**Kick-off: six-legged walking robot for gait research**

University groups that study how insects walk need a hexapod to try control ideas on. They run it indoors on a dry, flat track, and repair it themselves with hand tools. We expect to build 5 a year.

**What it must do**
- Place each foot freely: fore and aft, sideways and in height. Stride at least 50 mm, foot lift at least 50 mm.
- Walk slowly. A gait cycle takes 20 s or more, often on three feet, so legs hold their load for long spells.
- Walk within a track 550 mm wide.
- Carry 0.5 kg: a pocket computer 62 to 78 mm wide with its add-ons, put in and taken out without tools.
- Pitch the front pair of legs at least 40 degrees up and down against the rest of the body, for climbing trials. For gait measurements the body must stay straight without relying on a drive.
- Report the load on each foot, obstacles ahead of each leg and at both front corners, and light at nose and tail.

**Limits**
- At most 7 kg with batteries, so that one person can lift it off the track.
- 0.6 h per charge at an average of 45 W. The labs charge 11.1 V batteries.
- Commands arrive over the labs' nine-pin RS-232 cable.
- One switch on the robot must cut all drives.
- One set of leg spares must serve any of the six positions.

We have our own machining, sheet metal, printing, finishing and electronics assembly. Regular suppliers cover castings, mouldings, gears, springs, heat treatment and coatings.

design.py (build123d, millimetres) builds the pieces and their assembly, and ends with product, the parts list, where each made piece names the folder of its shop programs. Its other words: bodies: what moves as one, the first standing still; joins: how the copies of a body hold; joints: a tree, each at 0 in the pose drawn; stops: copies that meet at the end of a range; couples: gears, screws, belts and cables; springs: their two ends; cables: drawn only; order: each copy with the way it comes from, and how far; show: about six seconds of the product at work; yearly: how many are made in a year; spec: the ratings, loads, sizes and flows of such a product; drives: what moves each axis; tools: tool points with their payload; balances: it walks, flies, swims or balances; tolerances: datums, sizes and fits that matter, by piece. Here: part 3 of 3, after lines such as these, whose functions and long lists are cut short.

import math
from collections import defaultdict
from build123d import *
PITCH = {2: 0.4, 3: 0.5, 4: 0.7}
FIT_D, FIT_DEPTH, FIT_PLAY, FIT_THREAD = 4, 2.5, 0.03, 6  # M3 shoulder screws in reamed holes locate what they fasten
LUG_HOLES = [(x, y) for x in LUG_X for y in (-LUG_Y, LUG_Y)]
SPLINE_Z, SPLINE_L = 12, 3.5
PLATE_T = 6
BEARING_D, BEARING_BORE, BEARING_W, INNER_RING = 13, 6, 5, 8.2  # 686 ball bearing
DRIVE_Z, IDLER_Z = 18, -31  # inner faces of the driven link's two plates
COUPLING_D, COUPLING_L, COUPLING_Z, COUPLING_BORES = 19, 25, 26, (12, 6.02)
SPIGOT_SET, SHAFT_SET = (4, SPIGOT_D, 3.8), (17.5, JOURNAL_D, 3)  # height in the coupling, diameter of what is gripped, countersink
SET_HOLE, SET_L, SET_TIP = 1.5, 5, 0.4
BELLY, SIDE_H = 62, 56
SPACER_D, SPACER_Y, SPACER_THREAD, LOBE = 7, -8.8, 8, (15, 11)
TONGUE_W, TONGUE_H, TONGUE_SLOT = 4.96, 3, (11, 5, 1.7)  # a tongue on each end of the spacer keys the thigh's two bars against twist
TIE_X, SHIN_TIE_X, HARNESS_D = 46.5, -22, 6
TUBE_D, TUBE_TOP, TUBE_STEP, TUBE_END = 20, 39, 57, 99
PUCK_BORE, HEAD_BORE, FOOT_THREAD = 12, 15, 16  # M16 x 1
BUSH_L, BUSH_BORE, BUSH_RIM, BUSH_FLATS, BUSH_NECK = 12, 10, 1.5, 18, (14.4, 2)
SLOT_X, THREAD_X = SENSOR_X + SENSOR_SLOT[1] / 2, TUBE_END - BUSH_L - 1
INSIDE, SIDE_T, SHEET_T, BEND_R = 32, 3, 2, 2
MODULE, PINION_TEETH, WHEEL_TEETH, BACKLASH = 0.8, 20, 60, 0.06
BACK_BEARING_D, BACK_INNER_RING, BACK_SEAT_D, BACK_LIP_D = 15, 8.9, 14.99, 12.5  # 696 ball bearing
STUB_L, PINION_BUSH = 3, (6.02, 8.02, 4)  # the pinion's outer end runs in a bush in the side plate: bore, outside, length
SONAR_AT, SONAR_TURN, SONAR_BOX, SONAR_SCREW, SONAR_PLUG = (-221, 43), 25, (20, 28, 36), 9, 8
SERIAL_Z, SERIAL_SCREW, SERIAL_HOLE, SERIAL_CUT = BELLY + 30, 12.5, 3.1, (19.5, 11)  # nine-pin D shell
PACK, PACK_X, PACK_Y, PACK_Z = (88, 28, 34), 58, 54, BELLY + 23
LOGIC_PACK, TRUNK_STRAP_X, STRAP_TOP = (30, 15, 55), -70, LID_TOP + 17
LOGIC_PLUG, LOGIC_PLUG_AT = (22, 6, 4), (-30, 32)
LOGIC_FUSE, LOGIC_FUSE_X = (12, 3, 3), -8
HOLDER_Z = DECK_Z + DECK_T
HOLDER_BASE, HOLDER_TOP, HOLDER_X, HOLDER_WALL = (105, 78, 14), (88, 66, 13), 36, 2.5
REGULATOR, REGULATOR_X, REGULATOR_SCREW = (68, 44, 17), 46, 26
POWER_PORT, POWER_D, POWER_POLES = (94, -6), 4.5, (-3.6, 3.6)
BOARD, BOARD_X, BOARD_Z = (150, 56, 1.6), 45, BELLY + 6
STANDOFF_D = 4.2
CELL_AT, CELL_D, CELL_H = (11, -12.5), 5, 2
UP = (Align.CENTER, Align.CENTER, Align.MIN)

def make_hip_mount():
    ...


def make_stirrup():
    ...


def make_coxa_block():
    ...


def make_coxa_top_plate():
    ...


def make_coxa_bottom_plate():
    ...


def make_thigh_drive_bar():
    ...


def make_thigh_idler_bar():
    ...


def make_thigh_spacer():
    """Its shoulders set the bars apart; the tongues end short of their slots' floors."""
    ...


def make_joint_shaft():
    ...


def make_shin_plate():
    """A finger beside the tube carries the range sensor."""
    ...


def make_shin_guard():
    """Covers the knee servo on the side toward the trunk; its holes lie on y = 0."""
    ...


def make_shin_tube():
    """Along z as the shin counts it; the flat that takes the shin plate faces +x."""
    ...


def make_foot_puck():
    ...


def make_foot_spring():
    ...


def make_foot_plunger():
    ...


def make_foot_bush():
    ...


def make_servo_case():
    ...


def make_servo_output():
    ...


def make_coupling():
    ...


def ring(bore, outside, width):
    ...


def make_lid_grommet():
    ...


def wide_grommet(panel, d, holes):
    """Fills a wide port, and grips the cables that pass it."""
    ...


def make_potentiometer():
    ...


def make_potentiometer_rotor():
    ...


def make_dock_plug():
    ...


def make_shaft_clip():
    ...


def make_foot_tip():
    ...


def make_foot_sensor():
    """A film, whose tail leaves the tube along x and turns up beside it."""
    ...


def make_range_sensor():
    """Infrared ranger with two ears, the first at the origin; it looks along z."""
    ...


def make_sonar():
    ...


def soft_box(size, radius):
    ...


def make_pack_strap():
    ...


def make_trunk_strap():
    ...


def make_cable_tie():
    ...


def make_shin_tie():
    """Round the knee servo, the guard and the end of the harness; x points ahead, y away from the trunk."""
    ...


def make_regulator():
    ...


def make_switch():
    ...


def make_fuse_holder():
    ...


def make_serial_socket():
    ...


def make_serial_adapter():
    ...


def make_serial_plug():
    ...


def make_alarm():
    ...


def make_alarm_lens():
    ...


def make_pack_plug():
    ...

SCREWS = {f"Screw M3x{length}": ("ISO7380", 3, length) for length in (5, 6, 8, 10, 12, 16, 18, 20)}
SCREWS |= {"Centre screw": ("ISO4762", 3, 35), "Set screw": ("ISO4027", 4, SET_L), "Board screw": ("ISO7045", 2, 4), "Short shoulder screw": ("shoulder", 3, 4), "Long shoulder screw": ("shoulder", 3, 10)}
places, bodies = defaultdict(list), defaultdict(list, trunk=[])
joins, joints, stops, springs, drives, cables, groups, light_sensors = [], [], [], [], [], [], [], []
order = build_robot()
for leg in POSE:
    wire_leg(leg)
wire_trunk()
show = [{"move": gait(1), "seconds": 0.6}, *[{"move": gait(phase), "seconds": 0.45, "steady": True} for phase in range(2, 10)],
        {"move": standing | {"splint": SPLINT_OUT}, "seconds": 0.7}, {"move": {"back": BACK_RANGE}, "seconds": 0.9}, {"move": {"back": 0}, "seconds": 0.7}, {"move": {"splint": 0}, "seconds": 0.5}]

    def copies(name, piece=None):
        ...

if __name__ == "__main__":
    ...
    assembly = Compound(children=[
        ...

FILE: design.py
        *copies("Hip mount", make_hip_mount()),  # Hip mount
        *copies("Stirrup", make_stirrup()),  # Stirrup
        *copies("Coxa block", make_coxa_block()),  # Coxa block
        *copies("Coxa top plate", make_coxa_top_plate()),  # Coxa top plate
        *copies("Coxa bottom plate", make_coxa_bottom_plate()),  # Coxa bottom plate
        *copies("Thigh drive bar", make_thigh_drive_bar()),  # Thigh drive bar
        *copies("Thigh idler bar", make_thigh_idler_bar()),  # Thigh idler bar
        *copies("Thigh spacer", make_thigh_spacer()),  # Thigh spacer
        *copies("Joint shaft", make_joint_shaft()),  # Joint shaft
        *copies("Shin plate", make_shin_plate()),  # Shin plate
        *copies("Shin guard", make_shin_guard()),  # Shin guard
        *copies("Shin tube", make_shin_tube()),  # Shin tube
        *copies("Foot puck", make_foot_puck()),  # Foot puck
        *copies("Foot spring", make_foot_spring()),  # Foot spring
        *copies("Foot plunger", make_foot_plunger()),  # Foot plunger
        *copies("Foot bush", make_foot_bush()),  # Foot bush
        *copies("Servo case", make_servo_case()),  # Servo case
        *copies("Servo output", make_servo_output()),  # Servo output
        *copies("Back servo case", make_servo_case()),  # Back servo case
        *copies("Back servo output", make_servo_output()),  # Back servo output
        *copies("Back potentiometer", make_potentiometer()),  # Back potentiometer
        *copies("Back potentiometer rotor", make_potentiometer_rotor()),  # Back potentiometer rotor
        *copies("Coupling", make_coupling()),  # Coupling
        *copies("Drive bearing", ring(BEARING_BORE, BEARING_D, BEARING_W)),  # Drive bearing
        *copies("Bearing inner ring", ring(BEARING_BORE, INNER_RING, BEARING_W)),  # Bearing inner ring
        *copies("Bearing outer ring", ring(INNER_RING + 0.4, BEARING_D, BEARING_W)),  # Bearing outer ring
        *copies("Back bearing inner ring", ring(BEARING_BORE, BACK_INNER_RING, BEARING_W)),  # Back bearing inner ring
        *copies("Back bearing outer ring", ring(BACK_INNER_RING + 0.4, BACK_BEARING_D, BEARING_W)),  # Back bearing outer ring
        *copies("Pinion bush", ring(*PINION_BUSH)),  # Pinion bush
        *copies("Foot tip", make_foot_tip()),  # Foot tip
        *copies("Foot sensor", make_foot_sensor()),  # Foot sensor
        *copies("Range sensor", make_range_sensor()),  # Range sensor
        *copies("Sonar", make_sonar()),  # Sonar
        *copies("Servo pack", soft_box(PACK, 4)),  # Servo pack
        *copies("Logic pack", soft_box(LOGIC_PACK, 3)),  # Logic pack
        *copies("Black pack strap", make_pack_strap()),  # Black pack strap
        *copies("Red pack strap", make_pack_strap()),  # Red pack strap
        *copies("Trunk strap", make_trunk_strap()),  # Trunk strap
        *copies("Cable tie", make_cable_tie()),  # Cable tie
        *copies("Shin tie", make_shin_tie()),  # Shin tie
        *copies("Servo regulator", make_regulator()),  # Servo regulator
        *copies("Switch", make_switch()),  # Switch
        *copies("Fuse holder", make_fuse_holder()),  # Fuse holder
        *copies("Pack plug", make_pack_plug()),  # Pack plug
        *copies("Logic plug", soft_box(LOGIC_PLUG, 0.5)),  # Logic plug
        *copies("Logic fuse", soft_box(LOGIC_FUSE, 1)),  # Logic fuse
        *copies("Dock plug", make_dock_plug()),  # Dock plug
        *copies("Photoresistor", Cylinder(CELL_D / 2, CELL_H, align=UP)),  # Photoresistor
        *copies("Voltage alarm", make_alarm()),  # Voltage alarm
        *copies("Alarm lens", make_alarm_lens()),  # Alarm lens
        *copies("Serial socket", make_serial_socket()),  # Serial socket
        *copies("Serial adapter", make_serial_adapter()),  # Serial adapter
        *copies("Serial plug", make_serial_plug()),  # Serial plug
        *copies("Harness grommet", wide_grommet(SIDE_T, HARNESS_D, [0])),  # Harness grommet
        *copies("Lid grommet", make_lid_grommet()),  # Lid grommet
        *copies("Power grommet", wide_grommet(SHEET_T, POWER_D, POWER_POLES)),  # Power grommet
        *copies("Standoff", ring(3, STANDOFF_D, BOARD_Z - BELLY + SHEET_T)),  # Standoff
        *copies("Shaft clip", make_shaft_clip()),  # Shaft clip
        *copies("Screw M3x5"),  # Screw M3x5
        *copies("Screw M3x6"),  # Screw M3x6
        *copies("Screw M3x8"),  # Screw M3x8
        *copies("Screw M3x10"),  # Screw M3x10
        *copies("Screw M3x12"),  # Screw M3x12
        *copies("Screw M3x16"),  # Screw M3x16
        *copies("Screw M3x18"),  # Screw M3x18
        *copies("Screw M3x20"),  # Screw M3x20
        *copies("Centre screw"),  # Centre screw
        *copies("Set screw"),  # Set screw
        *copies("Short shoulder screw"),  # Short shoulder screw
        *copies("Long shoulder screw"),  # Long shoulder screw
        *copies("Board screw"),  # Board screw
    ])


def made(name, material, finish, **more):
    return {name: {"folder": name.lower().replace(" ", "_"), "material": material, "finish": finish, **more}}


def thread(d, start, end, male=False, pitch=None):
    return {"male": male, "d": d, "pitch": pitch or PITCH[d], "from": list(start), "to": list(end)}


def bought(name, what, finish, material, grams, **more):
    return {name: {"bought": what, "finish": finish, "material": material, "grams": grams, **more}}


ALLOY, SHEET_ALLOY, STAINLESS, ACETAL = "aluminium 6061-T6", "aluminium 5052-H32", "stainless steel 303", "acetal (POM)"
SERVO = "digital robot servo HSR-5990TG 7.4 V 2.9 N m, titanium gears, potentiometer"
BACK_SERVO = "digital robot servo HSR-5990TG 7.4 V 2.9 N m, titanium gears, without end stop, for an outside potentiometer"
BACK_POT = "hollow-shaft potentiometer 5 kOhm 20 x 3, bore with two flats"
SPLINE_THREAD = [thread(3, (0, 0, SPLINE_Z + SPLINE_L), (0, 0, SPLINE_Z + SPLINE_L - 7))]
ALARM = "lithium polymer low-voltage alarm 11.1 V"
pieces = {}
for name in ("Main side plate", "Front side plate", "Cross bar", "Cheek bar", "Hinge cheek", "Deck post", "Hip mount", "Coxa block", "Coxa top plate", "Coxa bottom plate", "Thigh drive bar", "Thigh idler bar", "Thigh spacer", "Shin plate"):
    pieces |= made(name, ALLOY, "aluminium")
for name in ("Main floor", "Main lid", "Front floor", "Battery tray", "Right battery tray", "Shin guard"):
    pieces |= made(name, SHEET_ALLOY, "aluminium")

for entry in (
    made("Front lid", SHEET_ALLOY, "#4a452c paint"), made("Deck", ALLOY, "black anodised aluminium"), made("Stirrup", ALLOY, "black anodised aluminium"),
    made("Back shaft", STAINLESS, "stainless steel"), made("Joint shaft", "alloy steel 42CrMo4", "blackened steel"), made("Foot plunger", STAINLESS, "stainless steel"),
    made("Back wheel", "steel C45", "blackened steel"), made("Back pinion", "alloy steel 42CrMo4", "blackened steel"),
    made("Splint rod", "brass C360", "brass"), made("Splint yoke", "brass C260", "brass"), made("Splint stop", "brass C360", "brass"), made("Rod guide", ACETAL, "black plastic"),
    made("Holder", "PA12", "black plastic"), made("Holder jaw", "PA12", "black plastic"), made("Foam pad", "foam", "black rubber"),
    made("Jaw rod", STAINLESS, "stainless steel"), made("Jaw spring", "spring steel", "steel"),
    made("Controller board", "FR4", "green plastic"), made("Amplifier board", "FR4", "#3c2a7a plastic"),
    made("Shin tube", ALLOY, "aluminium", threads=[thread(FOOT_THREAD, (0, 0, TUBE_END), (0, 0, THREAD_X), pitch=1)]),
    made("Foot bush", ACETAL, "white plastic", threads=[thread(FOOT_THREAD, (0, 0, 0), (0, 0, BUSH_L - BUSH_NECK[1]), True, 1)]),
    made("Foot puck", ACETAL, "white plastic"), made("Foot spring", "spring steel", "steel"),
    bought("Servo case", SERVO, "black plastic", "PA6-GF30", 64),
    bought("Servo output", SERVO, "steel", "steel", 4, threads=SPLINE_THREAD),
    bought("Back servo case", BACK_SERVO, "black plastic", "PA6-GF30", 64), bought("Back servo output", BACK_SERVO, "steel", "steel", 4, threads=SPLINE_THREAD),
    bought("Back potentiometer", BACK_POT, "black plastic", "PBT-GF30", 1.5), bought("Back potentiometer rotor", BACK_POT, "white plastic", "PBT-GF30", 0.2),
    bought("Pinion bush", "wrapped plain bush 6 x 8 x 4, PTFE-lined", "bronze", "phosphor bronze", 0.7),
    bought("Coupling", "spring coupling 19 x 25, bores 6 and 12, 3 N m", "stainless steel", "steel", 30,
           threads=[thread(4, (0, side * COUPLING_D / 2, z), (0, side * bore / 2, z)) for (z, _, _), bore in zip((SPIGOT_SET, SHAFT_SET), COUPLING_BORES) for side in (-1, 1)]),
    bought("Foot tip", "rubber end cap 18 x 10 for a 10 mm rod, 60 Shore A", "black rubber", "rubber", 2),
    bought("Foot sensor", "force sensing resistor 8 mm with short tail, sensing spot 5 mm, 100 N", "black plastic", "PET", 0.3),
    bought("Range sensor", "infrared range sensor GP2D120 5 V 33 mA", "black plastic", "ABS", 4),
    bought("Sonar", "ultrasonic range sensor 12 V 30 mA, analogue output", "black plastic", "ABS", 28, threads=[thread(3, (0, y, 0), (0, y, -10)) for y in (-SONAR_SCREW, SONAR_SCREW)]),
    bought("Servo pack", "lithium polymer battery 11.1 V 1.6 Ah 25 C with protection and thermistor", "#f0c030 plastic", "PVC", 140),
    bought("Logic pack", "lithium polymer battery 11.1 V 0.9 Ah with protection and thermistor", "#16202c plastic", "PVC", 62),
    bought("Black pack strap", "hook-and-loop strap 20 x 200, black", "black fabric", "fabric", 3),
    bought("Red pack strap", "hook-and-loop strap 20 x 200, red", "#b8202a fabric", "fabric", 3),
    bought("Trunk strap", "hook-and-loop strap 20 x 400, red", "#c02818 fabric", "fabric", 6),
    bought("Fence pad", "self-adhesive foam tape 1 thick, cut to 36 x 21", "black rubber", "foam", 0.1),
    bought("Harness grommet", "oblong rubber grommet 12.5 x 21 for 3 mm, one 6 mm cable", "black rubber", "rubber", 2),
    bought("Lid grommet", "rubber grommet 7 x 11 for 2 mm", "black rubber", "rubber", 0.6),
    bought("Power grommet", "oblong rubber grommet 12.5 x 21 for 2 mm, two 4.5 mm cables", "black rubber", "rubber", 1.7),
    bought("Cable tie", "cable tie 2.5 x 100", "white plastic", "PA6", 0.2, flexible=True), bought("Shin tie", "cable tie 2.5 x 160", "white plastic", "PA6", 0.4, flexible=True),
    bought("Servo regulator", "switching regulator 11.1 V to 7.4 V 40 A with heat sink, two isolated battery inputs, enable and current monitor", "black paint", "aluminium", 100,
           threads=[thread(3, (x, 0, 0), (x, 0, 6)) for x in (-REGULATOR_SCREW, REGULATOR_SCREW)]),
    bought("Switch", "snap-in rocker switch 21 x 15, two poles, 6 A at 12 V DC", "black plastic", "PA6", 4),
    bought("Fuse holder", "blade fuse holder with 20 A fuse", "#2a6cb0 plastic", "PA6", 12),
    bought("Pack plug", "MPX battery plug pair 35 A", "#3fb59a plastic", "PA6", 5),
    bought("Logic plug", "JST RCY battery plug pair 3 A", "#a01818 plastic", "PA6", 0.6),
    bought("Logic fuse", "in-line fuse 2 A in a heat-shrink sleeve", "black plastic", "PVC", 0.3),
    bought("Dock plug", "22-pin plug of the pocket computer's serial and charging lead", "black plastic", "PVC", 4),
    bought("Set screw", f"cone-point set screw ISO 4027 M4x{SET_L} with nylon patch", "blackened steel", "steel", 0.3, threads=[thread(4, (0, 0, 0), (0, 0, (4 - SET_TIP) / 2 - SET_L), True)]),
    *[bought(name, f"low-head shoulder screw {FIT_D} x {length}, M3x{FIT_THREAD} with nylon patch", "stainless steel", STAINLESS, grams, threads=[thread(3, (0, 0, -length), (0, 0, -length - FIT_THREAD), True)])
      for name, grams in (("Short shoulder screw", 1.1), ("Long shoulder screw", 1.7)) for length in SCREWS[name][2:]],
    bought("Photoresistor", "photoresistor GL5528 5 mm", "#b8703a plastic", "ceramic", 0.1),
    bought("Voltage alarm", ALARM, "#3a3080 plastic", "PVC", 9), bought("Alarm lens", ALARM, "#2040ff plastic", "acrylic", 0.3),
    bought("Serial socket", "D-sub 9 panel socket with jack posts", "steel", "steel", 7, threads=[thread(3, (x, 0, 0), (x, 0, 6)) for x in (-SERIAL_SCREW, SERIAL_SCREW)]),
    bought("Serial adapter", "D-sub 9 null modem adapter", "#b89a68 plastic", "ABS", 12),
    bought("Serial plug", "D-sub 9 moulded plug of the serial cable", "#e2d2b4 plastic", "PVC", 18),
):
    pieces |= entry
pieces |= {name: {"bought": "BEARING 686"} for name in ("Drive bearing", "Bearing inner ring", "Bearing outer ring")}
pieces |= {name: {"bought": "BEARING 696"} for name in ("Back bearing inner ring", "Back bearing outer ring")}
pieces |= {name: {"bought": f"{kind} M{d}x{length} with nylon patch", "finish": "zinc steel"} for name, (kind, d, length) in SCREWS.items() if name not in pieces}
pieces |= {"Standoff": {"bought": "STANDOFF M3x8"}, "Shaft clip": {"bought": "DIN6799 5"}}

# The shin plate's lug holes take the shoulder screws, so their jig has hardened bushes; the spacer's tongues and their slots are gauged.
tolerances = {"Shin plate": {"features": [{"at": [-x, y, 0], "d": FIT_D, "size": "H7", "position": 0.05} for x, y in LUG_HOLES]},
              "Thigh spacer": {"features": [{"at": [0, side * TONGUE_W / 2, z], "place": 0.015} for side in (-1, 1) for z in (-1, DRIVE_Z - IDLER_Z + 1)]}}
for name, z in (("Thigh drive bar", 1), ("Thigh idler bar", PLATE_T - 1)):
    tolerances[name] = {"features": [{"at": [0, SPACER_Y + side * TONGUE_SLOT[1] / 2, z], "place": 0.015} for side in (-1, 1)]}

product = {
    "name": "AMOS II hexapod walking robot",
    "yearly": 5,
    "pieces": pieces,
    "bodies": dict(bodies),
    "joins": joins,
    "joints": joints,
    "stops": stops,
    "couples": [{"follows": "back pinion", "drive": "back", "ratio": -WHEEL_TEETH / PINION_TEETH, "between": ["Back pinion-1", "Back wheel-1"]}],
    "springs": springs,
    "drives": drives,
    "tools": [{"on": "Holder-1", "at": [HOLDER_X, 0, HOLDER_Z + HOLDER_BASE[2] + HOLDER_TOP[2]], "payload_kg": 0.5}],
    "balances": True,
    "cables": cables,
    "order": order,
    "tolerances": tolerances,
    "show": show,
    "spec": {"grams": 5400, "volts": 11.1, "watts": 45, "run_hours": 0.6},
}
